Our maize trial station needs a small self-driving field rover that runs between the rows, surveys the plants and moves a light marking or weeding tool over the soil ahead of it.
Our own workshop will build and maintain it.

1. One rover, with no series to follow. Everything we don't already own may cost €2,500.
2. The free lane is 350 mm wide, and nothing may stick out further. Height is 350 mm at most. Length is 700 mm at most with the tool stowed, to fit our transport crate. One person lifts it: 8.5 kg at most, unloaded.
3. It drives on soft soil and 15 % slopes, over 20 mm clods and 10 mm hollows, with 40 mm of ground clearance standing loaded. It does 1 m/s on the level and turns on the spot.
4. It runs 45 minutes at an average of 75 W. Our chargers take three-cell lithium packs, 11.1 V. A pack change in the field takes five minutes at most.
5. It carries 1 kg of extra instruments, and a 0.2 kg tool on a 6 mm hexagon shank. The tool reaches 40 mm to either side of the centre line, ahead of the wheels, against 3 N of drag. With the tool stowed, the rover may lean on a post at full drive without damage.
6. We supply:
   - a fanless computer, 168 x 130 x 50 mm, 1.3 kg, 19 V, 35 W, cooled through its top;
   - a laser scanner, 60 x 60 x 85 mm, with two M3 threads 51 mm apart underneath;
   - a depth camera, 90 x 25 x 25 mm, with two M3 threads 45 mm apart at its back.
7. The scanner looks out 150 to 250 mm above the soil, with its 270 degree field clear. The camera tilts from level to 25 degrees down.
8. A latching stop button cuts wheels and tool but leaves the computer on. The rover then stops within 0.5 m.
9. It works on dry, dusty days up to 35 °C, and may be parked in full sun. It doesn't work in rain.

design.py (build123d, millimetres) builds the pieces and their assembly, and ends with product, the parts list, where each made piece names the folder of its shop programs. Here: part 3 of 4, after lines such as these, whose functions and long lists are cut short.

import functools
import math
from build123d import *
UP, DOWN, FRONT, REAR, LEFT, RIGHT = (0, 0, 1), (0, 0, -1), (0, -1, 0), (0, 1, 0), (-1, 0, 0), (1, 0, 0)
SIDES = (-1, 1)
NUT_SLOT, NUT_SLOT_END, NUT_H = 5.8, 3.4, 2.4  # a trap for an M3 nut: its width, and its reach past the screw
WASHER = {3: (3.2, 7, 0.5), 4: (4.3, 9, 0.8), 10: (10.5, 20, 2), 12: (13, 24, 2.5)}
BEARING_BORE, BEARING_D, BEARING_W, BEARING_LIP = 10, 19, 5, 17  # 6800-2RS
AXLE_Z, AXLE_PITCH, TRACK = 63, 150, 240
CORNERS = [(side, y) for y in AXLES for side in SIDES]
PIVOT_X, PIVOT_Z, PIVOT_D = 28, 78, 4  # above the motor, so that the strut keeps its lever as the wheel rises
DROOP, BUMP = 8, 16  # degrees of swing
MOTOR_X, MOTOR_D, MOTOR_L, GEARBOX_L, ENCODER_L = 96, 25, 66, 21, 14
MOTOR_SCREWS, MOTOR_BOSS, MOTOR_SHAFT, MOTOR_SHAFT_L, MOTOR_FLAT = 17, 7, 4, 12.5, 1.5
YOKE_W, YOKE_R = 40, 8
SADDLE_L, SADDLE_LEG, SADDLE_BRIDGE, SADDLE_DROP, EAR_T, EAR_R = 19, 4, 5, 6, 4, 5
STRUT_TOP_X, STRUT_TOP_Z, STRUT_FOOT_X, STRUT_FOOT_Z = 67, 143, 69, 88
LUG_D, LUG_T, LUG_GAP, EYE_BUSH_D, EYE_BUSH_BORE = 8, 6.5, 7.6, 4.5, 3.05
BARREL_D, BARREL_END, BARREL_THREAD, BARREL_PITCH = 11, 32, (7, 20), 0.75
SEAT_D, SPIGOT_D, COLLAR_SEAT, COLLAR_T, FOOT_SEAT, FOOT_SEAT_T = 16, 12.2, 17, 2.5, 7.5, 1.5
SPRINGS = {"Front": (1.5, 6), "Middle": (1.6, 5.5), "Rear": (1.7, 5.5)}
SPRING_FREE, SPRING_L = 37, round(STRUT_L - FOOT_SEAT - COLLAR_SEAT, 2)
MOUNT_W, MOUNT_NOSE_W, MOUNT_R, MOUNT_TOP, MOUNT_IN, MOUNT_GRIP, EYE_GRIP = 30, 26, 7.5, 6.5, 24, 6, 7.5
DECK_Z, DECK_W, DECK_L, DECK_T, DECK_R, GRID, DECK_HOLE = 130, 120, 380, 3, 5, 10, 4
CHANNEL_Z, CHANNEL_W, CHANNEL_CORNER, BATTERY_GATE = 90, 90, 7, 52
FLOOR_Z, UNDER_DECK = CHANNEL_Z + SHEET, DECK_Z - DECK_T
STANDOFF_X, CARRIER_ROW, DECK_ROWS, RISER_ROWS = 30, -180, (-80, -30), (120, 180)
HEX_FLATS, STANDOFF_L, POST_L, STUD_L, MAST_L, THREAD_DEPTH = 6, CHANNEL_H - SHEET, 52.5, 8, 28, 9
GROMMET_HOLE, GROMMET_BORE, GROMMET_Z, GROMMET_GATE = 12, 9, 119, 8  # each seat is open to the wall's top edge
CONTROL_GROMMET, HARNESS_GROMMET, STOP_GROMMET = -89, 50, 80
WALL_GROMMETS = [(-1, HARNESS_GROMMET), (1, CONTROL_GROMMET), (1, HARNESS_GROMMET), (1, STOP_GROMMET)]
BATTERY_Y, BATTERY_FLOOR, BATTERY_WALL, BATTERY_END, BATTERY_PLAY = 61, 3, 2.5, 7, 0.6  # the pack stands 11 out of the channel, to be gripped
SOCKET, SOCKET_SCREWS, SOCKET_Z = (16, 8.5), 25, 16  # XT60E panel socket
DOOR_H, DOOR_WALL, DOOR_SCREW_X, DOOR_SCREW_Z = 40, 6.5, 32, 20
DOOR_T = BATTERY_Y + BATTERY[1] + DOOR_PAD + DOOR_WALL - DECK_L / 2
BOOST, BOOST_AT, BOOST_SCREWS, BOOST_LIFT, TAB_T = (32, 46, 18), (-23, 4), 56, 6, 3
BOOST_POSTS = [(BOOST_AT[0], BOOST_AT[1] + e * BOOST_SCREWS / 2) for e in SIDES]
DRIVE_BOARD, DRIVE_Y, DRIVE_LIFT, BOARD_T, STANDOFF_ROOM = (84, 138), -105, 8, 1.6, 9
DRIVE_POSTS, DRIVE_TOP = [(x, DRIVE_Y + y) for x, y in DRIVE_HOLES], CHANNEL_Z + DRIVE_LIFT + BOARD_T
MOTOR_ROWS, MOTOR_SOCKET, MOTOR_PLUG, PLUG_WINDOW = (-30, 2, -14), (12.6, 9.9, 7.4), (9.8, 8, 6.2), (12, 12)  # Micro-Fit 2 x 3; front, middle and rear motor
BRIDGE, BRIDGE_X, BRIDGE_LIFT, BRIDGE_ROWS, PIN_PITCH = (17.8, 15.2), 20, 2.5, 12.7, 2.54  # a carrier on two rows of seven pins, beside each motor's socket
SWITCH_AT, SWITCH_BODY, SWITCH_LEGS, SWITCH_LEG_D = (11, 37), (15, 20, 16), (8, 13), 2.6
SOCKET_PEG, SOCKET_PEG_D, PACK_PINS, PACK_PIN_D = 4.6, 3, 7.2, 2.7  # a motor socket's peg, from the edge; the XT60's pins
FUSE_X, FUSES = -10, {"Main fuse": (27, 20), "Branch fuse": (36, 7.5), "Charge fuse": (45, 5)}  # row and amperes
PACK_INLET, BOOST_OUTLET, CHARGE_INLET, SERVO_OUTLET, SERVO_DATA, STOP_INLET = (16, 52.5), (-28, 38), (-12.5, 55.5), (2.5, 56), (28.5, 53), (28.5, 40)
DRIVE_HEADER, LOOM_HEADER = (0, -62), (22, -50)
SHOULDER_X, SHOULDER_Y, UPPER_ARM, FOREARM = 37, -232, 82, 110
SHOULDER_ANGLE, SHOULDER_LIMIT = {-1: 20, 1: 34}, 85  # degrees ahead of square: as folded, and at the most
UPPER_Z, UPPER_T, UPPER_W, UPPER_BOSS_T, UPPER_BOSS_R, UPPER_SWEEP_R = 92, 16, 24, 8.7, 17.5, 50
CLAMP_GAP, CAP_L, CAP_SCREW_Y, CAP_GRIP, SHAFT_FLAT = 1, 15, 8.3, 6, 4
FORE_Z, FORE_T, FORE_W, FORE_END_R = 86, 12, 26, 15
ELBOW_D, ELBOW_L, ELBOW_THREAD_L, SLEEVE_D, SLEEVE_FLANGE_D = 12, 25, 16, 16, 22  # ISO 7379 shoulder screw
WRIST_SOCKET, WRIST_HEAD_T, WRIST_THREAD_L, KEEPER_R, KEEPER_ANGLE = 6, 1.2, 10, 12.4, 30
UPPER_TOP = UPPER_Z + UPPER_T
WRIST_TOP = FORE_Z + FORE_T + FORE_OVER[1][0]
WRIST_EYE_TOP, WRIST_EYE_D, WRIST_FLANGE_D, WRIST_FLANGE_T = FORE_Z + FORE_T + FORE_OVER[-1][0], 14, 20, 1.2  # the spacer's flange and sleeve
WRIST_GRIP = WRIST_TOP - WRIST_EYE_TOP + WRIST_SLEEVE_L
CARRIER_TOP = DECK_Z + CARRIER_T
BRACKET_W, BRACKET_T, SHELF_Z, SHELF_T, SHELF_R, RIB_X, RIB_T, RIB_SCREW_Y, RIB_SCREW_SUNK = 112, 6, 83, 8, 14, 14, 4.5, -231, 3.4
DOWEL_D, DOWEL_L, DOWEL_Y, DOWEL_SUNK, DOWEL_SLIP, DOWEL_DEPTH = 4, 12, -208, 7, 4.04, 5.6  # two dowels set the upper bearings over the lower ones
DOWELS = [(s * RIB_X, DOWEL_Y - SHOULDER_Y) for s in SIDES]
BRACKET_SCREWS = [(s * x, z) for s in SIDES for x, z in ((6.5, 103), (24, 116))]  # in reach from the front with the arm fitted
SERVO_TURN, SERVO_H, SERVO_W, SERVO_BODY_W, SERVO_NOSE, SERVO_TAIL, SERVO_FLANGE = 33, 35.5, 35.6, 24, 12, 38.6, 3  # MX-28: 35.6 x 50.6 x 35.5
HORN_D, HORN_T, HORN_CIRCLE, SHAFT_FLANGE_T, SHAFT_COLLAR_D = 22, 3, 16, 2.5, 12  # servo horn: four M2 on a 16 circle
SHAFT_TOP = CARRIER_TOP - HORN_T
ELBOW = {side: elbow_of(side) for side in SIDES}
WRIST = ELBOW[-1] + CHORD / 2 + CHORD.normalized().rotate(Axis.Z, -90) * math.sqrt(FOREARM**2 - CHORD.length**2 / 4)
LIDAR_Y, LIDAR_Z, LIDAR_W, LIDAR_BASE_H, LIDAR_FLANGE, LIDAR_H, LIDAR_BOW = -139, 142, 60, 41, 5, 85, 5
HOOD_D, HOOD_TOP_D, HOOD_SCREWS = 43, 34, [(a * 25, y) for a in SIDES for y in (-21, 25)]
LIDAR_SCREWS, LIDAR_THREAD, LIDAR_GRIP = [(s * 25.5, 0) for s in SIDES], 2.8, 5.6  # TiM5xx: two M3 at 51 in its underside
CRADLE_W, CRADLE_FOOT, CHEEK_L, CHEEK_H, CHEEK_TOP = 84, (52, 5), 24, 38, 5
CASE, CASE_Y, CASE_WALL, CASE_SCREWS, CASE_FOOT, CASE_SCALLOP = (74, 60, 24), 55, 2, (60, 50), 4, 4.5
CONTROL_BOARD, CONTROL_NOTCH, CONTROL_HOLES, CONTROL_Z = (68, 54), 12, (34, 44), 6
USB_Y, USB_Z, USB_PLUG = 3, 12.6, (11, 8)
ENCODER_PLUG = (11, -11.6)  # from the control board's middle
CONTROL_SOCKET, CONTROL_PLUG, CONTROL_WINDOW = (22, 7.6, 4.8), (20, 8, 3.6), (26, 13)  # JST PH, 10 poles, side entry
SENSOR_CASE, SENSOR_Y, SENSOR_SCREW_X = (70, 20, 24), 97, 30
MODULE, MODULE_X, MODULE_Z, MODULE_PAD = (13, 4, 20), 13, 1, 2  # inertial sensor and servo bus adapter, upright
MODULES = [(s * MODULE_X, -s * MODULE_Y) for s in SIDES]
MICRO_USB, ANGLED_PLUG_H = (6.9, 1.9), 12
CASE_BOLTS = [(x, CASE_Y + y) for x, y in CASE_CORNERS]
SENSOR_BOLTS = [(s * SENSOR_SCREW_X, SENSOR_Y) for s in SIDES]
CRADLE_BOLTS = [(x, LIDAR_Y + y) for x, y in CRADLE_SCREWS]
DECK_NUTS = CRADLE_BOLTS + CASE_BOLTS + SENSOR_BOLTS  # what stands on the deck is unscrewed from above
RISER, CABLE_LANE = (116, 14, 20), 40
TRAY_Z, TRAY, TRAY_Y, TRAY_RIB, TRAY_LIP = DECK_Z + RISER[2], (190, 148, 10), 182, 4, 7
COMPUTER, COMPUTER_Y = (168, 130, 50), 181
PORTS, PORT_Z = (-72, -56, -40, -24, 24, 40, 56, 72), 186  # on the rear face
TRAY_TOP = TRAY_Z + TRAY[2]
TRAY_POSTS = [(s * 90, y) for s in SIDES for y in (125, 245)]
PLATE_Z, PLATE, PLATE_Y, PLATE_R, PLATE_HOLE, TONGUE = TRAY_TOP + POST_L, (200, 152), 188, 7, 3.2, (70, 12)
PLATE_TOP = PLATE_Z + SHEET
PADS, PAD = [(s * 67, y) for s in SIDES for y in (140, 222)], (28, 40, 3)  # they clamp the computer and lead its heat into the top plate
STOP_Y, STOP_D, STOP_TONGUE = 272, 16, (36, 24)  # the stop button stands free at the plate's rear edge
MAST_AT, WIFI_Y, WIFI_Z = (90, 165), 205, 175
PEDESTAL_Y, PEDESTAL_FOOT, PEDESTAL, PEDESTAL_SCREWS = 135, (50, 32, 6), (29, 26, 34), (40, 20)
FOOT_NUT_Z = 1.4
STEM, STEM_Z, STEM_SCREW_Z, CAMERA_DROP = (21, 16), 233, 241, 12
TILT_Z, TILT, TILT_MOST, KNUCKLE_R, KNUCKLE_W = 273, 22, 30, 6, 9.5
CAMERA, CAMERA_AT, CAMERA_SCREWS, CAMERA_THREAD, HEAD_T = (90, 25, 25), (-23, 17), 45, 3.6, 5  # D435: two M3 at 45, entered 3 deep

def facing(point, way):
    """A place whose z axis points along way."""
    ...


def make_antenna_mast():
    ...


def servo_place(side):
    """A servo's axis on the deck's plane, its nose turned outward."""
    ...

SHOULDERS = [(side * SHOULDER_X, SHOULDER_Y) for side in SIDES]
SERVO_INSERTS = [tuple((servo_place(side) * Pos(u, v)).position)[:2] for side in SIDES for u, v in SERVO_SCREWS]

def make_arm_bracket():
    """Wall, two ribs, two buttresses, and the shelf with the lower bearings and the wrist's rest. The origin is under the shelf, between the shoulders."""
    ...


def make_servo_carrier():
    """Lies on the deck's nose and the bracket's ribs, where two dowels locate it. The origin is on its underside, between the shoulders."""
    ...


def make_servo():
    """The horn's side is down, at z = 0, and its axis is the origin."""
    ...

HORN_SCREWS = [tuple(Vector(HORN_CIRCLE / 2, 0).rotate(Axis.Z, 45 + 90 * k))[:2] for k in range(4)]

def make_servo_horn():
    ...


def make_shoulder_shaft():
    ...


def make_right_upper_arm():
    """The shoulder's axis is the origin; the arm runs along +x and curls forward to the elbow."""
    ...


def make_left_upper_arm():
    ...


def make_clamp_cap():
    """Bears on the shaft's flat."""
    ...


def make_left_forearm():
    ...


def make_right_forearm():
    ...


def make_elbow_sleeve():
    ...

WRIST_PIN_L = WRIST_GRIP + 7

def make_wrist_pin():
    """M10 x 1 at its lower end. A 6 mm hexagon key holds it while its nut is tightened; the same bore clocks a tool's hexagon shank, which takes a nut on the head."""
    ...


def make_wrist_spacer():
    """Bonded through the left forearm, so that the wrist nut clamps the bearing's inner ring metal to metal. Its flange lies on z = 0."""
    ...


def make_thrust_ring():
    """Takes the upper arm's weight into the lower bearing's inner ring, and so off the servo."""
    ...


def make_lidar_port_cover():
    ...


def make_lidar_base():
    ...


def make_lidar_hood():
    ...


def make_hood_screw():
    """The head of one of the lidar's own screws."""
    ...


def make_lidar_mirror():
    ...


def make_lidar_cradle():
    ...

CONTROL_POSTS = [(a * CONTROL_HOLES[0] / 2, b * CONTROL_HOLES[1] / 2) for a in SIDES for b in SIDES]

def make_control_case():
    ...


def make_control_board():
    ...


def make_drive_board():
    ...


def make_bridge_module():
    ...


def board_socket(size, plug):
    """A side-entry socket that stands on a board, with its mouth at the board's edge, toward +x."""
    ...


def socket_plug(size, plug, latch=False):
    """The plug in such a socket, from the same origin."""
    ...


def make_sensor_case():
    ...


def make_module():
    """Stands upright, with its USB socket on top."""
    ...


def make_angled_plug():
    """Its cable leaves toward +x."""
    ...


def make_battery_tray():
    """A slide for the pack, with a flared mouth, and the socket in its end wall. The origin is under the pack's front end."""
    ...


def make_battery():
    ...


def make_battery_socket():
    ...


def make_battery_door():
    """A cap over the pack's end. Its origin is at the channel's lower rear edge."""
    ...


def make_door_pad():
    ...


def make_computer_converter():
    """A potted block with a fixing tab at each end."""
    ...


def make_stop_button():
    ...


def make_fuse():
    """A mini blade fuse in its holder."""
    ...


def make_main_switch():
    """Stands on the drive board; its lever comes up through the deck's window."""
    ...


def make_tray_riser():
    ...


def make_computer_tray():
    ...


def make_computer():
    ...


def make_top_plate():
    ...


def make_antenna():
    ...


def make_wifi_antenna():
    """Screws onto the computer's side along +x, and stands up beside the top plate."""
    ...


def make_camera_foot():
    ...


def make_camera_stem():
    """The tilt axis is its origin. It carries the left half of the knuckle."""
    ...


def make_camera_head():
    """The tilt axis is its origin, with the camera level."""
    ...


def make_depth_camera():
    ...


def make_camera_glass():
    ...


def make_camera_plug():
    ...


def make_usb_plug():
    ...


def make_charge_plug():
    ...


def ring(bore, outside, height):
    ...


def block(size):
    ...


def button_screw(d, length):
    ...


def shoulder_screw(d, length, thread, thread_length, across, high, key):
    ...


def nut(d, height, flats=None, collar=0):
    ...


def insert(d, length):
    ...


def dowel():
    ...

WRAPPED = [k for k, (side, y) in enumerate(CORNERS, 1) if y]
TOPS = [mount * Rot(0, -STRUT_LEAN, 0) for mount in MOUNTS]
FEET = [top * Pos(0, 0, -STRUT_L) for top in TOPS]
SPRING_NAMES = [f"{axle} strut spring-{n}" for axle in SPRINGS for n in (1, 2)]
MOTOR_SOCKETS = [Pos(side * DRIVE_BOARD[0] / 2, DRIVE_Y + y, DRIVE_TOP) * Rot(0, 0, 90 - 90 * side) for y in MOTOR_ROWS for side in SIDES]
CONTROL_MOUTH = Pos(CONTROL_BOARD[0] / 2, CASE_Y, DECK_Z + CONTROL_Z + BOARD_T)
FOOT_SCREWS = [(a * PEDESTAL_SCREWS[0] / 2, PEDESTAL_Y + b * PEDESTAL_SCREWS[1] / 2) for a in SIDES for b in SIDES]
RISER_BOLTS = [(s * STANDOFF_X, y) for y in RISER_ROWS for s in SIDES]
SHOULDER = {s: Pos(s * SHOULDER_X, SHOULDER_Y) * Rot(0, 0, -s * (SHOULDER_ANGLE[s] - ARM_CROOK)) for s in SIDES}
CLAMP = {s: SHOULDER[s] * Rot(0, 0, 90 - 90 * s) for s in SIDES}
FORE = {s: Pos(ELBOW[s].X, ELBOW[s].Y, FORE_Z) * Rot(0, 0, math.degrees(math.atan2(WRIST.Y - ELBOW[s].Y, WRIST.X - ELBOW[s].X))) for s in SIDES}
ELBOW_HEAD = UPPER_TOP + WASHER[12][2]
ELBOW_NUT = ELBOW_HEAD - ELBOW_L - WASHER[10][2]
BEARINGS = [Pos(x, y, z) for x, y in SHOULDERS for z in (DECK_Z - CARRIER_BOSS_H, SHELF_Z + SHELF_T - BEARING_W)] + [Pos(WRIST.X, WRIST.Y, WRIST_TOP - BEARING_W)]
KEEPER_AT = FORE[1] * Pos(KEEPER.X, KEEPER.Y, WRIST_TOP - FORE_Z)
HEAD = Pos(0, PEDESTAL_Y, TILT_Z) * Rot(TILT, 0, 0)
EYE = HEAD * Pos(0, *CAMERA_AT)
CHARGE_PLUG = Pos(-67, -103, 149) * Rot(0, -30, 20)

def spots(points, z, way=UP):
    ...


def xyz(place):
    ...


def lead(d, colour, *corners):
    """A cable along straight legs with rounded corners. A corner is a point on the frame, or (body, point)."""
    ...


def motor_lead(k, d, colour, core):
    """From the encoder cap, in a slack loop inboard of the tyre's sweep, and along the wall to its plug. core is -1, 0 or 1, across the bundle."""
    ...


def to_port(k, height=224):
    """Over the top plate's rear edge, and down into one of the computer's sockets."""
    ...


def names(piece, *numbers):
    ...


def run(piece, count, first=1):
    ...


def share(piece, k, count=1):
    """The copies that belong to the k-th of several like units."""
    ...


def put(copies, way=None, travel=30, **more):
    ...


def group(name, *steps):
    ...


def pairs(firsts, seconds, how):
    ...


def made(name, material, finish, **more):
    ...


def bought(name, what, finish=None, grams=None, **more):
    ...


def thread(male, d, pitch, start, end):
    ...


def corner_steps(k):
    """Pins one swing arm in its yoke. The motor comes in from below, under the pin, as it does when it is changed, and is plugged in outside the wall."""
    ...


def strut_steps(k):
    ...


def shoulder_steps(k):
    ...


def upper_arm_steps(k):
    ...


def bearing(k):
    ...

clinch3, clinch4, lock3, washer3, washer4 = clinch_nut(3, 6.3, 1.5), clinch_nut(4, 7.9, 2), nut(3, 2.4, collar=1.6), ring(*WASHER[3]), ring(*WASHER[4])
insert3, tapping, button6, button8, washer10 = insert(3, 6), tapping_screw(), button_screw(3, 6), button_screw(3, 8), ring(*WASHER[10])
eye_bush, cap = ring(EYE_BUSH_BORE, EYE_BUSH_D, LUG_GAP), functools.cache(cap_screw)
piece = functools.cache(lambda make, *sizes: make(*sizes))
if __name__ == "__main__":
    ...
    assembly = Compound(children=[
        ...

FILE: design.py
        *[facing((s * STRUT_TOP_X, y - EYE_GRIP, STRUT_TOP_Z), FRONT) * cap(3, 20) for s, y in CORNERS],  # Top eye screw
        *[facing((s * STRUT_TOP_X, y + EYE_GRIP, STRUT_TOP_Z), REAR) * lock3 for s, y in CORNERS],  # Top eye nut
        *[facing((s * STRUT_FOOT_X, y - LUG_GAP / 2, STRUT_FOOT_Z), REAR) * eye_bush for s, y in CORNERS],  # Foot eye bush
        *[facing((s * STRUT_FOOT_X, y - LUG_GAP / 2 - EAR_T, STRUT_FOOT_Z), FRONT) * cap(3, 20) for s, y in CORNERS],  # Foot eye screw
        *[facing((s * STRUT_FOOT_X, y + LUG_GAP / 2 + EAR_T, STRUT_FOOT_Z), REAR) * lock3 for s, y in CORNERS],  # Foot eye nut

        Pos(0, SHOULDER_Y, SHELF_Z) * make_arm_bracket(),  # Arm bracket-1
        *[facing((x, -DECK_L / 2 - BRACKET_T, z), FRONT) * cap(4, 10) for x, z in BRACKET_SCREWS],  # Bracket screw
        *[Pos(s * RIB_X, RIB_SCREW_Y, DECK_Z) * insert3 for s in SIDES],  # Rib insert
        *[Pos(x, SHOULDER_Y + y, DECK_Z - DOWEL_SUNK) * piece(dowel) for x, y in DOWELS],  # Carrier dowel
        Pos(0, SHOULDER_Y, DECK_Z) * make_servo_carrier(),  # Servo carrier-1
        *[Pos(s * RIB_X, RIB_SCREW_Y, CARRIER_TOP - RIB_SCREW_SUNK) * cap(3, 10) for s in SIDES],  # Rib screw
        *[Pos(s * STANDOFF_X, CARRIER_ROW, CARRIER_TOP) * piece(button_screw, 3, 16) for s in SIDES],  # Carrier screw
        *[at * piece(insert, 2.5, 4) for at in spots(SERVO_INSERTS, CARRIER_TOP)],  # Servo insert
        *[Pos(0, 0, CARRIER_TOP) * servo_place(s) * piece(make_servo) for s in SIDES],  # Servo
        *[at * cap(2.5, 40) for at in spots(SERVO_INSERTS, CARRIER_TOP + SERVO_H - 1)],  # Servo screw
        *[CLAMP[s] * Pos(0, 0, SHAFT_TOP) * piece(make_servo_horn) for s in SIDES],  # Servo horn
        *[CLAMP[s] * Pos(0, 0, SHAFT_TOP) * piece(make_shoulder_shaft) for s in SIDES],  # Shoulder shaft
        *[CLAMP[s] * at * cap(2, 5) for s in SIDES for at in spots(HORN_SCREWS, SHAFT_TOP - SHAFT_FLANGE_T, DOWN)],  # Horn screw
        *[at * piece(ring, 13, BEARING_D, BEARING_W) for at in BEARINGS],  # Bearing outer ring
        *[at * piece(ring, BEARING_BORE, 12.9, BEARING_W) for at in BEARINGS],  # Bearing inner ring
        *[at * piece(make_thrust_ring) for at in spots(SHOULDERS, SHELF_Z + SHELF_T)],  # Thrust ring
        SHOULDER[-1] * Pos(0, 0, UPPER_Z) * make_left_upper_arm(),  # Left upper arm-1
        SHOULDER[1] * Pos(0, 0, UPPER_Z) * make_right_upper_arm(),  # Right upper arm-1
        *[CLAMP[s] * Pos(0, 0, UPPER_Z) * piece(make_clamp_cap) for s in SIDES],  # Clamp cap
        *[CLAMP[s] * facing((CLAMP_GAP / 2, e * CAP_SCREW_Y, UPPER_Z + UPPER_T / 2), LEFT) * insert3 for s in SIDES for e in SIDES],  # Clamp insert
        *[CLAMP[s] * facing((-CAP_GRIP, e * CAP_SCREW_Y, UPPER_Z + UPPER_T / 2), LEFT) * cap(3, 12) for s in SIDES for e in SIDES],  # Clamp screw
        FORE[-1] * make_left_forearm(),  # Left forearm-1
        FORE[1] * make_right_forearm(),  # Right forearm-1
        *[FORE[s] * Pos(0, 0, FORE_T) * piece(make_elbow_sleeve) for s in SIDES],  # Elbow sleeve
        *[Pos(ELBOW[s].X, ELBOW[s].Y, UPPER_TOP) * piece(ring, *WASHER[12]) for s in SIDES],  # Elbow washer
        *[Pos(ELBOW[s].X, ELBOW[s].Y, ELBOW_HEAD) * piece(shoulder_screw, ELBOW_D, ELBOW_L, 10, ELBOW_THREAD_L, 18, 9, 6) for s in SIDES],  # Elbow screw
        *[Pos(ELBOW[s].X, ELBOW[s].Y, ELBOW_NUT) * washer10 for s in SIDES],  # Elbow thrust washer
        *[facing((ELBOW[s].X, ELBOW[s].Y, ELBOW_NUT), DOWN) * nut(10, 8.4, collar=3) for s in SIDES],  # Elbow nut
        Pos(WRIST.X, WRIST.Y, WRIST_TOP) * make_wrist_pin(),  # Wrist pin-1
        Pos(WRIST.X, WRIST.Y, WRIST_EYE_TOP) * make_wrist_spacer(),  # Wrist spacer-1
        facing((WRIST.X, WRIST.Y, WRIST_TOP - WRIST_GRIP), DOWN) * nut(10, 5),  # Wrist nut-1
        KEEPER_AT * washer3,  # Keeper washer-1
        KEEPER_AT * Pos(0, 0, WASHER[3][2]) * tapping,  # Keeper screw-1

        Pos(0, LIDAR_Y, DECK_Z) * make_lidar_cradle(),  # Lidar cradle-1
        Pos(0, LIDAR_Y, LIDAR_Z) * make_lidar_base(),  # Lidar base-1
        Pos(0, LIDAR_Y, LIDAR_Z + LIDAR_BASE_H + 0.5) * make_lidar_mirror(),  # Lidar mirror-1
        Pos(0, LIDAR_Y, LIDAR_Z + LIDAR_BASE_H) * make_lidar_hood(),  # Lidar hood-1
        *[Pos(x, LIDAR_Y + y, LIDAR_Z + LIDAR_BASE_H + LIDAR_FLANGE - 2) * piece(make_hood_screw) for x, y in HOOD_SCREWS],  # Lidar hood screw
        Pos(0, LIDAR_Y, LIDAR_Z) * make_lidar_port_cover(),  # Lidar port cover-1
        *[Pos(0, LIDAR_Y) * at * cap(3, 8) for at in spots(LIDAR_SCREWS, LIDAR_Z - LIDAR_GRIP, DOWN)],  # Lidar screw
        *[at * cap(3, 10) for at in spots(CRADLE_BOLTS, DECK_Z + CRADLE_FOOT[1])],  # Cradle screw

        Pos(0, CASE_Y, DECK_Z) * make_control_case(),  # Control case-1
        Pos(0, CASE_Y, DECK_Z + CONTROL_Z) * make_control_board(),  # Control board-1
        CONTROL_MOUTH * board_socket(CONTROL_SOCKET, CONTROL_PLUG),  # Control socket-1
        CONTROL_MOUTH * socket_plug(CONTROL_SOCKET, CONTROL_PLUG),  # Control plug-1
        *[facing((x, CASE_Y + y, DECK_Z + CONTROL_Z), DOWN) * tapping for x, y in CONTROL_POSTS],  # Control board screw
        *[at * cap(3, 10) for at in spots(CASE_BOLTS, DECK_Z + CASE_FOOT)],  # Case screw
        Pos(CASE_WALL - CASE[0] / 2 + 1, CASE_Y + USB_Y, DECK_Z + USB_Z) * make_usb_plug(),  # USB plug-1
        Pos(0, SENSOR_Y, DECK_Z) * make_sensor_case(),  # Sensor case-1
        *[at * cap(3, 30) for at in spots(SENSOR_BOLTS, DECK_Z + SENSOR_CASE[2])],  # Sensor case screw
        *[Pos(x, SENSOR_Y + y + math.copysign((MODULE[1] + MODULE_PAD) / 2, y), DECK_Z + MODULE_Z) * piece(block, (MODULE[0], MODULE_PAD, MODULE[2])) for x, y in MODULES],  # Damping pad
        Pos(MODULES[0][0], SENSOR_Y + MODULES[0][1], DECK_Z + MODULE_Z) * piece(make_module),  # Inertial sensor-1
        Pos(MODULES[1][0], SENSOR_Y + MODULES[1][1], DECK_Z + MODULE_Z) * piece(make_module),  # Servo bus adapter-1
        *[Pos(x, SENSOR_Y + y, DECK_Z + MODULE_Z + MODULE[2]) * piece(make_angled_plug) for x, y in MODULES],  # Module plug
        Pos(0, DRIVE_Y, CHANNEL_Z + DRIVE_LIFT) * make_drive_board(),  # Drive board-1
        *[at * button6 for at in spots(DRIVE_POSTS, DRIVE_TOP)],  # Drive board screw
        *[Pos(s * BRIDGE_X, DRIVE_Y + y, DRIVE_TOP) * piece(make_bridge_module) for y in MOTOR_ROWS for s in SIDES],  # Bridge module
        *[at * piece(board_socket, MOTOR_SOCKET, MOTOR_PLUG) for at in MOTOR_SOCKETS],  # Motor socket
        *[at * piece(socket_plug, MOTOR_SOCKET, MOTOR_PLUG, True) for at in MOTOR_SOCKETS],  # Motor plug
        Pos(SWITCH_AT[0], DRIVE_Y + SWITCH_AT[1], DRIVE_TOP) * make_main_switch(),  # Main switch-1
        Pos(FUSE_X, DRIVE_Y + FUSES["Main fuse"][0], DRIVE_TOP) * piece(make_fuse),  # Main fuse-1
        Pos(FUSE_X, DRIVE_Y + FUSES["Branch fuse"][0], DRIVE_TOP) * piece(make_fuse),  # Branch fuse-1
        Pos(FUSE_X, DRIVE_Y + FUSES["Charge fuse"][0], DRIVE_TOP) * piece(make_fuse),  # Charge fuse-1
        Pos(*BOOST_AT, CHANNEL_Z + BOOST_LIFT) * make_computer_converter(),  # Computer converter-1
        *[at * button8 for at in spots(BOOST_POSTS, CHANNEL_Z + BOOST_LIFT + TAB_T)],  # Converter screw
        CHARGE_PLUG * make_charge_plug(),  # Charge plug-1
        Pos(0, BATTERY_Y, FLOOR_Z) * make_battery_tray(),  # Battery tray-1
        Pos(0, BATTERY_Y - BATTERY_END, FLOOR_Z + SOCKET_Z) * make_battery_socket(),  # Battery socket-1
        *[facing((s * SOCKET_SCREWS / 2, BATTERY_Y - BATTERY_END - TAB_T, FLOOR_Z + SOCKET_Z), FRONT) * tapping for s in SIDES],  # Socket screw
        Pos(0, BATTERY_Y, FLOOR_Z + BATTERY_FLOOR) * make_battery(),  # Battery-1
        Pos(0, DECK_L / 2, CHANNEL_Z) * make_battery_door(),  # Battery door-1
        Pos(0, DECK_L / 2 + DOOR_T - DOOR_WALL, CHANNEL_Z + DOOR_SCREW_Z) * Rot(90, 0, 0) * make_door_pad(),  # Door pad-1
        *[facing((s * DOOR_SCREW_X, DECK_L / 2 + DOOR_T, CHANNEL_Z + DOOR_SCREW_Z), REAR) * cap(3, 25) for s in SIDES],  # Door screw

        *[Pos(0, y, DECK_Z) * piece(make_tray_riser) for y in RISER_ROWS],  # Tray riser
        Pos(0, TRAY_Y, TRAY_Z) * make_computer_tray(),  # Computer tray-1
        *[at * cap(3, 35) for at in spots(RISER_BOLTS, TRAY_TOP - 4)],  # Riser screw
        *[at * piece(button_screw, 3, 16) for at in spots(TRAY_POSTS, TRAY_Z, DOWN)],  # Tray post screw
        Pos(0, COMPUTER_Y, TRAY_TOP) * make_computer(),  # Computer-1
        Pos(COMPUTER[0] / 2, WIFI_Y, WIFI_Z) * make_wifi_antenna(),  # Wi-Fi antenna-1
        Pos(0, PLATE_Y, PLATE_Z) * make_top_plate(),  # Top plate-1
        *[at * piece(block, PAD) for at in spots(PADS, PLATE_Z - PAD[2])],  # Clamping pad
        Pos(0, STOP_Y, PLATE_TOP) * make_stop_button(),  # Stop button-1
        facing((0, STOP_Y, PLATE_Z), DOWN) * nut(STOP_D, 3, 19),  # Stop button nut-1
        *[at * lock3 for at in spots(TRAY_POSTS, PLATE_TOP)],  # Plate nut
        Pos(*MAST_AT, PLATE_TOP) * make_antenna_mast(),  # Antenna mast-1
        facing((*MAST_AT, PLATE_Z), DOWN) * button8,  # Mast screw-1
        Pos(*MAST_AT, PLATE_TOP + MAST_L) * make_antenna(),  # Antenna-1

        Pos(0, PEDESTAL_Y, PLATE_TOP) * make_camera_foot(),  # Camera foot-1
        *[at * Rot(0, 0, 90) * piece(nut, 3, NUT_H) for at in spots(FOOT_SCREWS, PLATE_TOP + FOOT_NUT_Z)],  # Foot nut
        *[at * button6 for at in spots(FOOT_SCREWS, PLATE_Z, DOWN)],  # Foot screw
        Pos(0, PEDESTAL_Y, TILT_Z) * make_camera_stem(),  # Camera stem-1
        facing((0, PEDESTAL_Y + STEM[1] / 2, STEM_SCREW_Z), REAR) * insert3,  # Stem insert-1
        facing((0, PEDESTAL_Y - PEDESTAL[1] / 2, STEM_SCREW_Z), FRONT) * washer3,  # Stem washer-1
        facing((0, PEDESTAL_Y - PEDESTAL[1] / 2 - WASHER[3][2], STEM_SCREW_Z), FRONT) * cap(3, 20),  # Stem screw-1
        *[facing((s * KNUCKLE_W, PEDESTAL_Y, TILT_Z), (s, 0, 0)) * washer4 for s in SIDES],  # Tilt washer
        facing((KNUCKLE_W + WASHER[4][2], PEDESTAL_Y, TILT_Z), RIGHT) * cap(4, 28),  # Tilt screw-1
        facing((-KNUCKLE_W - WASHER[4][2], PEDESTAL_Y, TILT_Z), LEFT) * nut(4, 3.2, collar=1.8),  # Tilt nut-1
        HEAD * make_camera_head(),  # Camera head-1
        EYE * make_depth_camera(),  # Depth camera-1
        EYE * Pos(0, -CAMERA[1] / 2, 0) * make_camera_glass(),  # Camera glass-1

        *[EYE * facing((s * CAMERA_SCREWS / 2, CAMERA[1] / 2 + HEAD_T, 0), REAR) * button8 for s in SIDES],  # Camera screw
        EYE * Pos(-CAMERA[0] / 2, 4, 0) * make_camera_plug(),  # Camera plug-1
    ])

    SIX, TWO = range(1, 7), (1, 2)
    WHITE, ALU_SHEET, ALU_BAR = "#f4f2e6 plastic", "aluminium 5052-H32", "aluminium 6061-T6"
    MOTOR = "DC gear motor 25D 12 V 5 A 47:1 with 48 CPR Hall encoder"
    SERVO = "bus servo 12 V 1.4 A 2.5 N m, MX-28 size"
    LIDAR = "2D lidar with mirror motor, 270 deg 15 Hz 9-28 V 4 W, TiM5xx"
    TYRE = "all-terrain tyre 120 x 60 with foam insert"
    DEPTH_CAMERA = "stereo depth camera 5 V 3.5 W, D435"
    DAMPER = "oil damper for model cars, 61 between its eyes, 17 stroke, with rubber buffer"
    BOOST_FRONT, BOOST_REAR = (BOOST_AT[1] + e * BOOST[1] / 2 for e in SIDES)
    SOCKET_PINS = [(s * PACK_PINS / 2, BATTERY_Y - BATTERY_END - TAB_T - 4, FLOOR_Z + SOCKET_Z) for s in SIDES]
    CASE_PINS, MODULE_TOP = DECK_Z + CONTROL_Z + BOARD_T, DECK_Z + MODULE_Z + MODULE[2]
    LIDAR_SOCKET = (LIDAR_Y + LIDAR_W / 2 + 8, LIDAR_Z + 12)

    def over_drive_board(at, height, dx=0, dy=0):
        """Up from a plug on the drive board."""
        return [(at[0] + dx, DRIVE_Y + at[1] + dy, z) for z in (DRIVE_TOP, height)]

    def module_plug(k):
        return (MODULES[k][0] + USB_PLUG[0] / 2, SENSOR_Y + MODULES[k][1], MODULE_TOP + ANGLED_PLUG_H - 4)

    def on_control_board(x, y):
        return (x, CASE_Y + y, CASE_PINS)

    def servo_point(side, u):
        return xyz(servo_place(side) * Pos(u, 9, CARRIER_TOP + SERVO_H / 2))

    product = {
        "name": "Six-wheeled field rover with five-bar tool arm",
        "yearly": 1,
        "pieces": {
            **made("Frame channel", ALU_SHEET, "aluminium"),
            **made("Pivot yoke", "steel DC01", "zinc steel"),
            **made("Deck", ALU_SHEET, "aluminium"),
            **made("Top plate", ALU_SHEET, "#93a6d2 paint"),
            **made("Swing arm", "structural steel S355", "black paint"),
            **made("Standoff", "brass C360", "brass"),
            **made("Post", "brass C360", "nickel"),
            **made("Antenna mast", "brass C360", "nickel"),
            **made("Pivot bush", "acetal (POM)", "black plastic"),
            **made("Hub", ALU_BAR, "aluminium"),
            **made("Rim", "PA12", "black plastic"),
            **{name: entry for axle in SPRINGS for name, entry in made(f"{axle} strut spring", "stainless steel 304", "stainless steel").items()},
            **made("Shoulder shaft", ALU_BAR, "aluminium"),
            **made("Elbow sleeve", "phosphor bronze", "bronze"),
            **made("Wrist pin", "stainless steel 303", "stainless steel", threads=[thread(True, 10, 1, (0, 0, -WRIST_PIN_L), (0, 0, WRIST_THREAD_L - WRIST_PIN_L))]),
            **made("Wrist spacer", ALU_BAR, "aluminium"),
            **made("Thrust ring", ALU_BAR, "aluminium"),
            **{name: entry for printed in ("Saddle", "Strut mount", "Arm bracket", "Servo carrier", "Left upper arm", "Right upper arm", "Clamp cap", "Left forearm", "Right forearm",
                                           "Lidar cradle", "Sensor case", "Battery tray", "Battery door", "Tray riser", "Camera stem", "Camera head")
               for name, entry in made(printed, "PETG", WHITE).items()},
            **made("Computer tray", "ASA", WHITE),
            **made("Camera foot", "ASA", WHITE),
            **made("Control case", "PA12", "white plastic"),
            **made("Door pad", "foam", "black foam"),
            **made("Control board", "FR4", "blue plastic"),
            **made("Drive board", "FR4", "green plastic"),

            **bought("Gearmotor", MOTOR, "steel", 96, threads=[thread(False, 3, 0.5, (s * MOTOR_SCREWS / 2, 0, 0), (s * MOTOR_SCREWS / 2, 0, -6)) for s in SIDES]),
            **bought("Gearmotor shaft", MOTOR, "steel", 2),
            **bought("Damper body", DAMPER, "black anodised aluminium", 6, threads=[thread(True, BARREL_D, BARREL_PITCH, *[(0, 0, -z) for z in BARREL_THREAD])]),
            **bought("Damper rod", DAMPER, "black anodised aluminium", 4),
            **bought("Bump buffer", DAMPER, "black rubber", 0.2, material="rubber"),
            **bought("Spring collar", "preload collar M11 x 0.75 for a model car's damper", "black anodised aluminium", 0.8,
                     threads=[thread(False, BARREL_D, BARREL_PITCH, (0, 0, -1.5), (0, 0, COLLAR_T))]),
            **{name: entry for eye in ("Top", "Foot") for name, entry in bought(f"{eye} eye bush", "steel eye bush 3 x 4.5 x 7.6 for a model car's damper", "steel", 0.5).items()},
            **bought("Tyre", TYRE, "#3a3a3c rubber", 100, material="rubber NR"),
            **bought("Tyre foam", TYRE, "grey foam", 8, material="foam"),
            **bought("Tread wrap", "PVC adhesive tape, 53 wide, three turns", "#55565a plastic", 7, material="PVC", flexible=True),
            **bought("Servo", SERVO, "black plastic", 68),
            **bought("Servo horn", SERVO, "aluminium", 4, threads=[thread(False, 2, 0.4, (x, y, 0), (x, y, HORN_T - 0.2)) for x, y in HORN_SCREWS]),
            **bought("Lidar base", LIDAR, "#dfe2d6 paint", 215, threads=[thread(False, 3, 0.5, (x, y, 0), (x, y, LIDAR_THREAD)) for x, y in LIDAR_SCREWS]),
            **bought("Lidar hood", LIDAR, "black plastic", 25),
            **bought("Lidar hood screw", LIDAR, "stainless steel", 0.2),
            **bought("Lidar port cover", LIDAR, "black plastic", 0.3),
            **bought("Lidar mirror", LIDAR, "chrome", 10),
            **bought("Depth camera", DEPTH_CAMERA, "aluminium", 66,
                     threads=[thread(False, 3, 0.5, (s * CAMERA_SCREWS / 2, CAMERA[1] / 2, 0), (s * CAMERA_SCREWS / 2, CAMERA[1] / 2 - CAMERA_THREAD, 0)) for s in SIDES]),
            **bought("Camera glass", DEPTH_CAMERA, "black plastic", 6),
            **bought("Camera plug", "angled USB-C plug", "black plastic", 5),
            **bought("USB plug", "micro USB plug", "black plastic", 4),
            **bought("Module plug", "angled micro USB plug", "black plastic", 3),
            **bought("Bridge module", "DRV8874 H-bridge on a carrier, 4.5-37 V, 2.1 A steady, 6 A peak, with current limit and thermal cut-out", "green plastic", 2),
            **bought("Motor socket", "Micro-Fit socket 2 x 3 for a board, side entry, 8.5 A", "black plastic", 1.5),
            **bought("Motor plug", "Micro-Fit plug 2 x 3 with latch, 8.5 A", "black plastic", 1.5),
            **bought("Control socket", "JST PH socket, 10 poles, side entry", "white plastic", 0.8),
            **bought("Control plug", "JST PH plug, 10 poles, in shrink sleeve", "black plastic", 1),
            **bought("Charge plug", "keyed charging socket, 2 poles, 7 A", "white plastic", 3),
            **bought("Computer", "box computer 19 V 35 W with a finned case", "#8b8c92 paint", 1300,
                     threads=[thread(True, 6.35, 0.706, (COMPUTER[0] / 2 + 7, WIFI_Y - COMPUTER_Y, WIFI_Z - TRAY_TOP), (COMPUTER[0] / 2, WIFI_Y - COMPUTER_Y, WIFI_Z - TRAY_TOP))]),
            **bought("Wi-Fi antenna", "paddle antenna 2.4 GHz, SMA", "black plastic", 9, threads=[thread(False, 6.35, 0.706, (0, 0, 0), (7, 0, 0))]),
            **bought("Antenna", "telemetry antenna with M3 stud", "#14182a plastic", 6, threads=[thread(True, 3, 0.5, (0, 0, 0), (0, 0, -6))]),
            **bought("Inertial sensor", "nine-axis inertial sensor module, USB 5 V", "blue plastic", 3),
            **bought("Servo bus adapter", "USB to half-duplex TTL adapter module, 5 V", "blue plastic", 3),
            **bought("Damping pad", "double-sided foam tape pad 20 x 13 x 2", "black foam", 0.2, material="foam"),
            **bought("Clamping pad", "self-adhesive thermal gap pad 28 x 40 x 3, 5 W/mK", "grey rubber", 9, material="silicone"),
            **bought("Battery", "hard-case lithium pack 3S 11.1 V 6 Ah with 40 A protection, balancer, thermistor and built-in XT60", "black plastic", 460),
            **bought("Battery socket", "XT60E panel socket, 60 A", "yellow plastic", 7),
            **bought("Computer converter", "step-up converter 12 V to 19 V 60 W with current limit", "aluminium", 55),
            **bought("Stop button", "latching emergency stop button, 16 mm, two break contacts of 3 A", "red plastic", 16, threads=[thread(True, STOP_D, 1, (0, 0, 0), (0, 0, -10))]),
            **bought("Stop button nut", "panel nut M16 x 1", "black plastic", 1, threads=[thread(False, STOP_D, 1, (0, 0, 0), (0, 0, 3))]),
            **{name: entry for fuse, (row, amps) in FUSES.items() for name, entry in bought(fuse, f"mini blade fuse {amps} A in a 30 A holder for a board", "yellow plastic", 3).items()},
            **bought("Main switch", "toggle switch for a board, two poles side by side, 30 A at 12 V", "black plastic", 22),
            **bought("Grommet", "split rubber grommet, bore 9, for a 12 hole in 2 sheet", "black rubber", 0.5, material="rubber"),
            **bought("Edge trim", "rubber edge trim for 3 sheet, 170 long", "black rubber", 2, material="rubber"),
            **bought("Pivot pin", "shoulder screw 4 x 40, M3, stainless", "stainless steel", 5, material="stainless steel 304",
                     threads=[thread(True, 3, 0.5, (0, 0, -YOKE_W), (0, 0, -YOKE_W - 7))]),
            **bought("Elbow screw", "shoulder screw ISO 7379 12 x 25, M10", "steel", 47, material="alloy steel 42CrMo4",
                     threads=[thread(True, 10, 1.5, (0, 0, -ELBOW_L), (0, 0, -ELBOW_L - ELBOW_THREAD_L))]),
            # Threads in metal that have no lock nut (wheel, hub, motor and frame screws, wrist nut) carry a nylon locking patch, which is not drawn
            **{name: {"bought": size, **({"finish": "zinc steel"} if size.startswith("ISO") and name != "Servo screw" else {})} for size, parts in {
                "BEARING 6800": ("Bearing outer ring", "Bearing inner ring"), "ISO2338 4x12": ("Carrier dowel",), "ISO4032 M3": ("Foot nut",),
                "CLINCH M3": ("Door nut", "Yoke nut", "Floor nut", "Deck nut", "Saddle nut"), "CLINCH M4": ("Bracket nut",), "STANDOFF M3x8": ("Board standoff",), "STANDOFF M3x6": ("Converter standoff",),
                "INSERT M3x6": ("Rib insert", "Clamp insert", "Stem insert"), "INSERT M2.5x4": ("Servo insert",),
                "ISO7380 M3x6": ("Yoke screw", "Motor screw", "Drive board screw", "Foot screw"), "ISO7380 M3x16": ("Carrier screw", "Tray post screw"),
                "ISO7380 M3x8": ("Standoff screw", "Deck screw", "Post screw", "Saddle screw", "Converter screw", "Mast screw", "Camera screw"),
                "ISO10642 M3x8": ("Battery tray screw",), "ISO4026 M3x4": ("Hub screw",), "ISO4762 M2x5": ("Horn screw",), "ISO4762 M2.5x40": ("Servo screw",),
                "ISO4762 M3x8": ("Lidar screw",), "ISO4762 M3x10": ("Case screw", "Cradle screw", "Rib screw"), "ISO4762 M3x12": ("Clamp screw",), "ISO4762 M3x14": ("Mount screw",),
                "ISO4762 M3x20": ("Top eye screw", "Foot eye screw", "Stem screw"), "ISO4762 M3x25": ("Door screw",), "ISO4762 M3x30": ("Sensor case screw",), "ISO4762 M3x35": ("Riser screw",),
                "ISO4762 M4x10": ("Bracket screw",), "ISO4762 M4x12": ("Wheel screw",), "ISO4762 M4x28": ("Tilt screw",),
                "TAPPING 2.9x9.5": ("Keeper screw", "Control board screw", "Socket screw"),
                "ISO10511 M3": ("Pivot nut", "Mount nut", "Top eye nut", "Foot eye nut", "Plate nut"), "ISO10511 M4": ("Tilt nut",), "ISO7040 M10": ("Elbow nut",), "ISO4035 M10x1": ("Wrist nut",),
                "ISO7089 M3": ("Keeper washer", "Stem washer"), "ISO7089 M4": ("Wheel washer", "Tilt washer"), "ISO7089 M10": ("Elbow thrust washer",), "ISO7089 M12": ("Elbow washer",),
            }.items() for name in parts},
        },
        "bodies": {
            "frame": ["Frame channel-1"],
            **{f"arm {k}": [f"{p}-{k}" for p in ("Swing arm", "Gearmotor", "Saddle", "Foot eye bush", "Foot eye screw", "Foot eye nut")]
               + [c for p in ("Pivot bush", "Motor screw", "Saddle screw", "Saddle nut") for c in share(p, k, 2)] for k in SIX},
            **{f"wheel {k}": [f"{p}-{k}" for p in ("Gearmotor shaft", "Hub", "Rim", "Tyre", "Tyre foam", "Wheel washer", "Wheel screw")] + share("Hub screw", k, 2)
               + [f"Tread wrap-{n}" for n, w in enumerate(WRAPPED, 1) if w == k] for k in SIX},
            **{f"strut {k}": [f"Damper body-{k}", f"Spring collar-{k}"] for k in SIX},
            **{f"rod {k}": [f"Damper rod-{k}", f"Bump buffer-{k}"] for k in SIX},
            **{f"{hand} upper arm": [f"{hand.title()} upper arm-1", *share("Horn screw", k, 4), *[c for p in ("Bearing inner ring", "Clamp insert", "Clamp screw") for c in share(p, k, 2)],
                                     *[f"{p}-{k}" for p in ("Servo horn", "Shoulder shaft", "Thrust ring", "Clamp cap", "Elbow screw", "Elbow washer", "Elbow thrust washer", "Elbow nut")]]
               for k, hand in zip(TWO, ("left", "right"))},
            "left forearm": ["Left forearm-1", "Elbow sleeve-1", "Wrist pin-1", "Wrist spacer-1", "Wrist nut-1", "Bearing inner ring-5"],
            "right forearm": ["Right forearm-1", "Elbow sleeve-2", "Bearing outer ring-5", "Keeper washer-1", "Keeper screw-1"],
            "camera stem": ["Camera stem-1", "Stem insert-1", "Stem washer-1", "Stem screw-1", "Tilt screw-1", "Tilt nut-1", *run("Tilt washer", 2)],
            "camera": ["Camera head-1", "Depth camera-1", "Camera glass-1", "Camera plug-1", *run("Camera screw", 2)],
            "mirror": ["Lidar mirror-1"],
        },
        "joins": [
            *pairs(run("Bracket nut", 4) + run("Door nut", 2) + run("Board standoff", 6) + run("Converter standoff", 2) + run("Floor nut", 4), "Frame channel-1", "press"),
            *pairs(run("Deck nut", len(DECK_NUTS)), "Deck-1", "press"),
            *[join for k in (1, 2, 3) for join in pairs(share("Yoke nut", k, 4), f"Pivot yoke-{k}", "press")],
            *[join for k in SIX for join in pairs(share("Pivot bush", k, 2) + share("Saddle nut", k, 2), f"Swing arm-{k}", "press")],
            *pairs(run("Tyre", 6), run("Rim", 6), "glue"), *pairs(run("Tread wrap", 4), names("Tyre", *WRAPPED), "glue"),
            # The knurled inserts are melted in, not pressed cold
            *pairs(run("Rib insert", 2), "Arm bracket-1", "press"), *pairs(run("Servo insert", 8), "Servo carrier-1", "press"),
            *pairs(run("Clamp insert", 4), ["Left upper arm-1"] * 2 + ["Right upper arm-1"] * 2, "press"),
            ["Stem insert-1", "Camera stem-1", "press"], *pairs(run("Carrier dowel", 2), "Arm bracket-1", "press"), ["Wrist spacer-1", "Left forearm-1", "glue"],
            *pairs(run("Bearing outer ring", 5), ["Servo carrier-1", "Arm bracket-1"] * 2 + ["Right forearm-1"], "glue"),
            *pairs(run("Bearing inner ring", 4), names("Shoulder shaft", 1, 1, 2, 2), "press"),  # a slip fit, so that the shaft lifts out; each ring is kept by its own balls
            *pairs(run("Elbow screw", 2), ["Left upper arm-1", "Right upper arm-1"], "glue"), *pairs(run("Elbow sleeve", 2), ["Left forearm-1", "Right forearm-1"], "glue"),
            # Plugs are held by their sockets' springs
            ["Camera plug-1", "Depth camera-1", "press"], ["Control plug-1", "Control socket-1", "press"], *pairs(run("Motor plug", 6), run("Motor socket", 6), "press"),
            *pairs(run("Module plug", 2), ["Inertial sensor-1", "Servo bus adapter-1"], "press"),
            ["USB plug-1", "Control case-1", "press"],  # passes through the case, and is held by the Pico's socket
            # Their legs, which are soldered through the boards, are not drawn
            *pairs([*run("Bridge module", 6), *run("Motor socket", 6), "Main switch-1", *[f"{fuse}-1" for fuse in FUSES]], "Drive board-1", "solder"), ["Control socket-1", "Control board-1", "solder"],
            *pairs(run("Damping pad", 2), "Sensor case-1", "glue"), *pairs(["Inertial sensor-1", "Servo bus adapter-1"], run("Damping pad", 2), "glue"),
            *pairs(run("Clamping pad", 4), "Top plate-1", "glue"), ["Door pad-1", "Battery door-1", "glue"],
        ],
        "joints": [
            *[joint for k, (s, y) in zip(SIX, CORNERS) for joint in (
                {"name": f"swing {k}", "type": "hinge", "on": "frame", "moves": f"arm {k}", "at": [s * PIVOT_X, y, PIVOT_Z], "axis": [0, -s, 0], "range": [-DROOP, BUMP],
                 "holds_by": "load", "lifted": True},
                {"name": f"wheel {k}", "type": "hinge", "on": f"arm {k}", "moves": f"wheel {k}", "at": [s * MOTOR_X, y, AXLE_Z], "axis": [1, 0, 0]},
                {"name": f"strut eye {k}", "type": "hinge", "on": "frame", "moves": f"strut {k}", "at": [s * STRUT_TOP_X, y, STRUT_TOP_Z], "axis": [0, -s, 0]},
                {"name": f"strut stroke {k}", "type": "slide", "on": f"strut {k}", "moves": f"rod {k}", "at": xyz(TOPS[k - 1] * Pos(0, 0, -BARREL_END)), "axis": [s * (STRUT_TOP_X - STRUT_FOOT_X), 0, STRUT_TOP_Z - STRUT_FOOT_Z]})],
            *[joint for s, hand in zip(SIDES, ("left", "right")) for joint in (
                {"name": f"{hand} shoulder", "type": "hinge", "on": "frame", "moves": f"{hand} upper arm", "at": [s * SHOULDER_X, SHOULDER_Y, UPPER_TOP], "axis": [0, 0, -s],
                 "range": [0, SHOULDER_LIMIT - SHOULDER_ANGLE[s]]},
                {"name": f"{hand} elbow", "type": "hinge", "on": f"{hand} upper arm", "moves": f"{hand} forearm", "at": xyz((ELBOW[s].X, ELBOW[s].Y, FORE_Z + FORE_T / 2)), "axis": [0, 0, s]})],
            {"name": "camera height", "type": "slide", "on": "frame", "moves": "camera stem", "at": [0, PEDESTAL_Y, STEM_SCREW_Z], "axis": [0, 0, 1], "range": [-CAMERA_DROP, 0],
             "holds_by": ["Camera stem-1", "Camera foot-1"]},
            {"name": "camera tilt", "type": "hinge", "on": "camera stem", "moves": "camera", "at": [0, PEDESTAL_Y, TILT_Z], "axis": [1, 0, 0], "range": [-TILT, TILT_MOST - TILT],
             "holds_by": ["Camera head-1", "Camera stem-1"]},
            {"name": "lidar mirror", "type": "hinge", "on": "frame", "moves": "mirror", "at": [0, LIDAR_Y, LIDAR_Z + LIDAR_BASE_H - 5], "axis": [0, 0, 1]},
        ],
        "loops": [*[{"between": [f"rod {k}", f"arm {k}"], "at": [s * STRUT_FOOT_X, y, STRUT_FOOT_Z], "axis": [0, 1, 0]} for k, (s, y) in zip(SIX, CORNERS)],
                  {"between": ["left forearm", "right forearm"], "at": xyz((WRIST.X, WRIST.Y, WRIST_TOP - BEARING_W / 2)), "axis": [0, 0, 1]}],
        "stops": [*[stop for k in SIX for stop in ({"joint": f"swing {k}", "at": -DROOP, "between": [f"Damper rod-{k}", f"Damper body-{k}"]},
                                                   {"joint": f"swing {k}", "at": BUMP, "between": [f"Bump buffer-{k}", f"Damper body-{k}"]})],
                  *[{"joint": f"{hand} shoulder", "at": 0, "between": [f"{hand.title()} upper arm-1", "Arm bracket-1"]} for hand in ("left", "right")],
                  *[{"joint": "camera height", "at": end, "between": ["Stem screw-1", "Camera foot-1"]} for end in (-CAMERA_DROP, 0)],
                  *[{"joint": "camera tilt", "at": end, "between": ["Camera head-1", "Camera stem-1"]} for end in (-TILT, TILT_MOST - TILT)]],
        "springs": [{"copy": name, "from": [f"rod {k}", xyz(foot * Pos(0, 0, FOOT_SEAT))], "to": [f"strut {k}", xyz(foot * Pos(0, 0, FOOT_SEAT + SPRING_L))]}
                    for k, name, foot in zip(SIX, SPRING_NAMES, FEET)],
        # At the pack's 11.1 V. A wheel's peak is what its bridge's 2.9 A give; a turn on the spot takes 0.5 N m. The servo's rated torque is a fifth of its stall torque.
        "drives": [*[{"joint": f"wheel {k}", "by": [f"Gearmotor-{k}", f"Gearmotor shaft-{k}"], "rated": 0.37, "peak": 0.8, "speed": 1220} for k in SIX],
                   *[{"joint": f"{hand} shoulder", "by": [f"Servo-{k}", f"Servo horn-{k}"], "rated": 0.46, "peak": 2.3, "speed": 300} for k, hand in zip(TWO, ("left", "right"))],
                   {"joint": "lidar mirror", "by": ["Lidar base-1", "Lidar mirror-1"], "rated": 0.002, "peak": 0.005, "speed": 5400}],
        "tools": [{"on": "Wrist pin-1", "at": xyz((WRIST.X, WRIST.Y, WRIST_TOP - WRIST_PIN_L)), "payload_kg": 0.2}],
        "rolls": {"along": [0, -1, 0], "wheels": [[f"wheel {k}", f"Tyre-{k}"] for k in SIX]},
        "carries": [{"on": ["Deck-1"], "newtons": 10}],
        # Rails. Pack 11.1 V, 26 A at the most: socket, 4 mm2 leads, drive board. There the main switch breaks all but the charging socket, which has its own 5 A fuse.
        #   Drive rail, behind the 20 A main fuse and the relay: 3 A on the level, 9 A at rated torque, 12 A in a turn, 17.4 A with every wheel stalled, and 3 A more for the arm.
        #     Each motor has its own bridge, which holds it to 2.9 A, shuts down when hot and reports both; the controller then lets go. Red and black are 0.75 mm2, grey is the encoder.
        #     Servo outlet, 3 A, with a resetting fuse: three-core bus to the right servo and on to the left; its data core comes from the bus adapter.
        #   Branch, 5.4 A, behind its own 7.5 A fuse, so that the computer outlives a fault in the drives.
        #     19 V, 3 A: computer and lidar. The computer feeds the camera, the inertial sensor and the bus adapter over USB; the lidar answers over Ethernet.
        #     5 V, 0.5 A, made on the drive board: the six encoders, and through the control lead the control board, which counts them over one loom a side.
        # The stop button has two contacts. One puts the bridges to sleep. The other drops the relay, which cuts the drive rail and lays it on a brake resistor: the rover stops
        # from 1.3 m/s in about 0.3 m, as it does with the main switch off. The control board reads the rail, and won't start on a welded contact. There are no holding brakes and no fans.
        # Each cable is tied to the hole grids and just inside its grommet, and ends in a keyed plug; the ties and some plugs are not drawn
        "cables": [
            *[motor_lead(k, d, colour, core) for k in SIX for d, colour, core in ((2.2, "black", -1), (2.4, "grey", 0), (2.2, "red", 1))],
            *[lead(4, colour, pin, (pin[0], 26, pin[2]), (PACK_INLET[0] + pin[0], -8, DRIVE_TOP + 4), (PACK_INLET[0] + pin[0], DRIVE_Y + DRIVE_BOARD[1] / 2, DRIVE_TOP + 4))
              for colour, pin in zip(("black", "red"), SOCKET_PINS)],  # pack to drive board
            *[lead(2.2, colour, *over_drive_board(BOOST_OUTLET, 122, off), (-19 + off, -48, 122), (-16 + off, -34, 108), (-16 + off, BOOST_FRONT, 108))
              for colour, off in (("red", -2), ("black", 2))],  # branch to the 19 V converter
            lead(3.4, "black", (-32, BOOST_REAR, 108), (-30, HARNESS_GROMMET, GROMMET_Z), (-66, HARNESS_GROMMET, GROMMET_Z), (-76, 76, 121), (-126, 76, 126), (-134, 94, 172), (-120, 114, 210),
                 (-92, 152, 234), (-58, 205, 222), *to_port(1)),  # 19 V to the computer
            lead(3.4, "black", (-9, BOOST_FRONT, 111), (-9, -34, 113), (14, -49, 117), (14, -49, 152), (44, -74, 156), (44, *LIDAR_SOCKET), (24, *LIDAR_SOCKET)),  # 19 V to the lidar
            lead(2.6, "black", *over_drive_board(SERVO_OUTLET, 158), (32, -52, 162), (34, -88, 172), (50, -130, 159), (62, -175, 158), servo_point(1, 36), servo_point(1, SERVO_BODY_W / 2 - 3)),  # servo bus
            lead(2.6, "black", servo_point(1, 3 - SERVO_BODY_W / 2), servo_point(1, -38), (-11, -250, 146), (-8, -268, 143), (13, -262, 143), (12, -246, 146), servo_point(-1, 38),
                 servo_point(-1, SERVO_BODY_W / 2 - 3)),  # servo to servo, with its spare length in a loop
            *[lead(1.8, colour, *over_drive_board(CHARGE_INLET, 150, off), (-34 + off, -56, 154), (-36 + off, -88, 172), xyz(CHARGE_PLUG * Pos(22, off, 0)), xyz(CHARGE_PLUG * Pos(7, off, 0)))
              for colour, off in (("red", 1.2), ("black", -1.2))],  # charging lead
            *[lead(2, colour, *over_drive_board(STOP_INLET, 123, dy=off), (38 + off, -46, 123), (38 + off, 30, 124), (31 + off, 58, 123), *[(x, STOP_GROMMET - off, GROMMET_Z + 2) for x in (31 + off, 72)],
                   (88 + 2 * off, 92, 144), (72 + 3 * off, 94, 200), (66 + 2 * off, 104, 232 + off), (44 + off, 156, 222), (32 + off, 250, 218), (32 + off, 296, 218), (16 + off, 296, 172),
                   (2 * off, STOP_Y, 172), (2 * off, STOP_Y, PLATE_TOP - 26)) for colour, off in (("red", -1.2), ("black", 1.2))],  # the stop button's two loops, of two cores each
            *[lead(3, colour, on_control_board(s * ENCODER_PLUG[0], ENCODER_PLUG[1]), (s * ENCODER_PLUG[0] + 2, CASE_Y - 8, 148), (30, CASE_Y - 2 * s, 147), (70, CASE_Y - 2 * s, 147),
                   (70, HARNESS_GROMMET - 1.6 * s, GROMMET_Z), (29, HARNESS_GROMMET - 1.6 * s, GROMMET_Z), (29, 24, 117 + 1.6 * s), (37.5, 0, 114 + 1.6 * s), (37.5, -128, 114 + 1.6 * s),
                   *reversed(over_drive_board((s * LOOM_HEADER[0], LOOM_HEADER[1]), 115))) for s, colour in zip(SIDES, ("grey", "white"))],  # encoder looms
            lead(3.6, "white", xyz(CONTROL_MOUTH * Pos(CONTROL_PLUG[1], 0, CONTROL_SOCKET[2] / 2)), (62, CASE_Y - 8, 141), (80, 10, 162), (94, -45, 150), (92, -76, 126), (70, CONTROL_GROMMET - 4, GROMMET_Z),
                 (22, CONTROL_GROMMET + 2, GROMMET_Z + 1), (20, -140, 122), *reversed(over_drive_board(DRIVE_HEADER, 122))),  # control lead
            lead(1.4, "yellow", *[(MODULE_X - 6.5, SENSOR_Y + MODULES[1][1], z) for z in (MODULE_TOP, 174)], (24, 92, 176), (58, 90, 174), *[(x, STOP_GROMMET, GROMMET_Z - 2) for x in (68, 32)],
                 (32, 62, 114), (39, 40, 108), (39, -40, 108), *reversed(over_drive_board(SERVO_DATA, 112))),  # servo data
            lead(4.2, "black", ("camera", xyz(EYE * Pos(-CAMERA[0] / 2 - 4.5, 4, -14.5))), ("camera", xyz(EYE * Pos(-CAMERA[0] / 2 - 4.5, 4, -34))), (-44, 88, 228), (-50, 84, 205), (-64, 88, 186),
                 (-62, 92, 143), (-CABLE_LANE, 104, 143), (-CABLE_LANE, 150, 143), (-CABLE_LANE, 240, 143), (PORTS[0], 280, 143), *to_port(0)[1:]),  # camera
            lead(4, "black", (-CASE[0] / 2 - 33, CASE_Y + USB_Y, DECK_Z + USB_Z), (-112, 62, 143), (-142, 86, 170), (-126, 114, 218), (-92, 156, 240), (-50, 205, 226), *to_port(2)),  # control board
            lead(4, "black", (-24, *LIDAR_SOCKET), (-41, *LIDAR_SOCKET), (-41, -70, 140), (-41, -30, 134), (-41, 44, 134), (-41, 82, 134), (-38, 86, 160), (-64, 84, 186), (-62, 94, 226),
                 (-40, 150, 232), (-18, 205, 226), *to_port(3)),  # lidar
            lead(4, "black", module_plug(0), (16, 100, 166), (36, 88, 205), (38, 106, 240), (26, 190, 234), *to_port(4)),  # inertial sensor
            lead(3.6, "black", module_plug(1), (46, 88, 164), (50, 92, 210), (38, 118, 228), (24, 172, 224), *to_port(5)),  # bus adapter
            lead(1.2, "black", (MAST_AT[0] - 3, MAST_AT[1], PLATE_TOP + MAST_L + 10), (80, 166, 240), (92, 176, 222), (110, 186, 218), (108, 235, 216), (96, 270, 200), *to_port(7)[1:]),  # antenna
        ],
        # Switch and fuses are reached through the deck's window, and the motors' plugs from outside. All that carries power is wired in the open channel, and no lead is fast to both
        # channel and deck without a plug: unplugged, the deck lifts off with all that it carries, after ten standoff screws from below, four bracket screws and six upper eye screws.
        "order": [
            put("Frame channel-1"), put(run("Bracket nut", 4), REAR, 6), put(run("Door nut", 2), FRONT, 6), put(run("Board standoff", 6) + run("Converter standoff", 2) + run("Floor nut", 4), DOWN, 12),
            put(run("Grommet", len(WALL_GROMMETS)), UP, 18),
            *[step for k in (1, 2, 3) for step in (group(f"yoke {k}", put(f"Pivot yoke-{k}"), put(share("Yoke nut", k, 4), DOWN, 25)), put(f"@yoke {k}", DOWN, 20), put(share("Yoke screw", k, 4), UP, 45))],
            group("battery tray", put("Battery tray-1"), put("Battery socket-1", FRONT, 20), put(run("Socket screw", 2), FRONT, 12)), put("@battery tray", UP, 45), put(run("Battery tray screw", 4), UP, 45),
            put(run("Standoff", 10), UP, 40), put(run("Standoff screw", 10), DOWN, 12),
            group("drive board", put("Drive board-1"), put([*run("Bridge module", 6), *run("Motor socket", 6), "Main switch-1", *[f"{fuse}-1" for fuse in FUSES]], UP, 10)),
            put("@drive board", UP, 40), put(run("Drive board screw", 6), UP, 40), put("Computer converter-1", UP, 40), put(run("Converter screw", 2), UP, 40),
            *[step for k in reversed(SIX) for step in corner_steps(k)],
            group("bracket", put("Arm bracket-1"), put(bearing(2), UP, 10), put(bearing(4), UP, 10), put(run("Rib insert", 2) + run("Carrier dowel", 2), UP, 10)),
            put("@bracket", FRONT, 20), put(run("Bracket screw", 4), FRONT, 60),
            group("deck", put("Deck-1"), put(run("Deck nut", len(DECK_NUTS)), DOWN, 6), put("Edge trim-1", UP, 8),
                  put(run("Strut mount", 6), UP, 10), put(run("Mount screw", 12), UP, 25), put(run("Mount nut", 12), DOWN, 10),
                  put(names("Post", 1, 2), UP, 10), put(run("Post screw", 2), DOWN, 12),
                  group("lidar", put("Lidar cradle-1"), put(["Lidar base-1", "Lidar hood-1", "Lidar mirror-1", "Lidar port cover-1", *run("Lidar hood screw", 4)], UP, 35), put(run("Lidar screw", 2), DOWN, 18)),
                  put("@lidar", UP, 25), put(run("Cradle screw", 4), UP, 40),
                  group("control", put("Control case-1"), group("control board", put("Control board-1"), put("Control socket-1", UP, 8)), put("@control board", DOWN, 16),
                        put(run("Control board screw", 4), DOWN, 20)),
                  put("@control", UP, 15), put(run("Case screw", 4), UP, 30), put("USB plug-1", LEFT, 15),
                  group("sensors", put("Sensor case-1"), put(run("Damping pad", 2), DOWN, 25), put(["Inertial sensor-1", "Servo bus adapter-1"], DOWN, 25)),
                  put("@sensors", UP, 30), put(run("Sensor case screw", 2), UP, 35), put(run("Module plug", 2), UP, 15)),
            put("@deck", UP, 40), put(run("Deck screw", 4), UP, 20), put("Charge plug-1", LEFT, 20), put("Control plug-1", RIGHT, 15),
            *[step for k in reversed(SIX) for step in strut_steps(k)],
            group("carrier", put("Servo carrier-1"), put(bearing(1), DOWN, 10), put(bearing(3), DOWN, 10), put(run("Servo insert", 8), UP, 8)),
            put("@carrier", UP, 20), put(run("Rib screw", 2) + run("Carrier screw", 2), UP, 22),
            *[step for k in TWO for step in shoulder_steps(k) + upper_arm_steps(k)],
            group("forearms", group("left forearm", put("Left forearm-1"), put(["Elbow sleeve-1", "Wrist spacer-1"], UP, 16)), put("@left forearm"),
                  group("right forearm", put("Right forearm-1"), put("Elbow sleeve-2", UP, 16), put(bearing(5), UP, 10), put("Keeper washer-1", UP, 5), put("Keeper screw-1", UP, 14)),
                  put("@right forearm", UP, 20), put("Wrist pin-1", UP, 40), put("Wrist nut-1", DOWN, 12)),
            put("@forearms", DOWN, 30), put(run("Elbow washer", 2), UP, 10), put(run("Elbow screw", 2), UP, 48), put(run("Elbow thrust washer", 2), DOWN, 20), put(run("Elbow nut", 2), DOWN, 20),
            put(run("Tray riser", 2), UP, 25),
            group("tray", put("Computer tray-1"), put(run("Post", 4, 3), UP, 12), put(run("Tray post screw", 4), DOWN, 20)),
            put("@tray", UP, 20), put(run("Riser screw", 4), UP, 45), put("Computer-1", UP, 70), put("Wi-Fi antenna-1", RIGHT, 15),
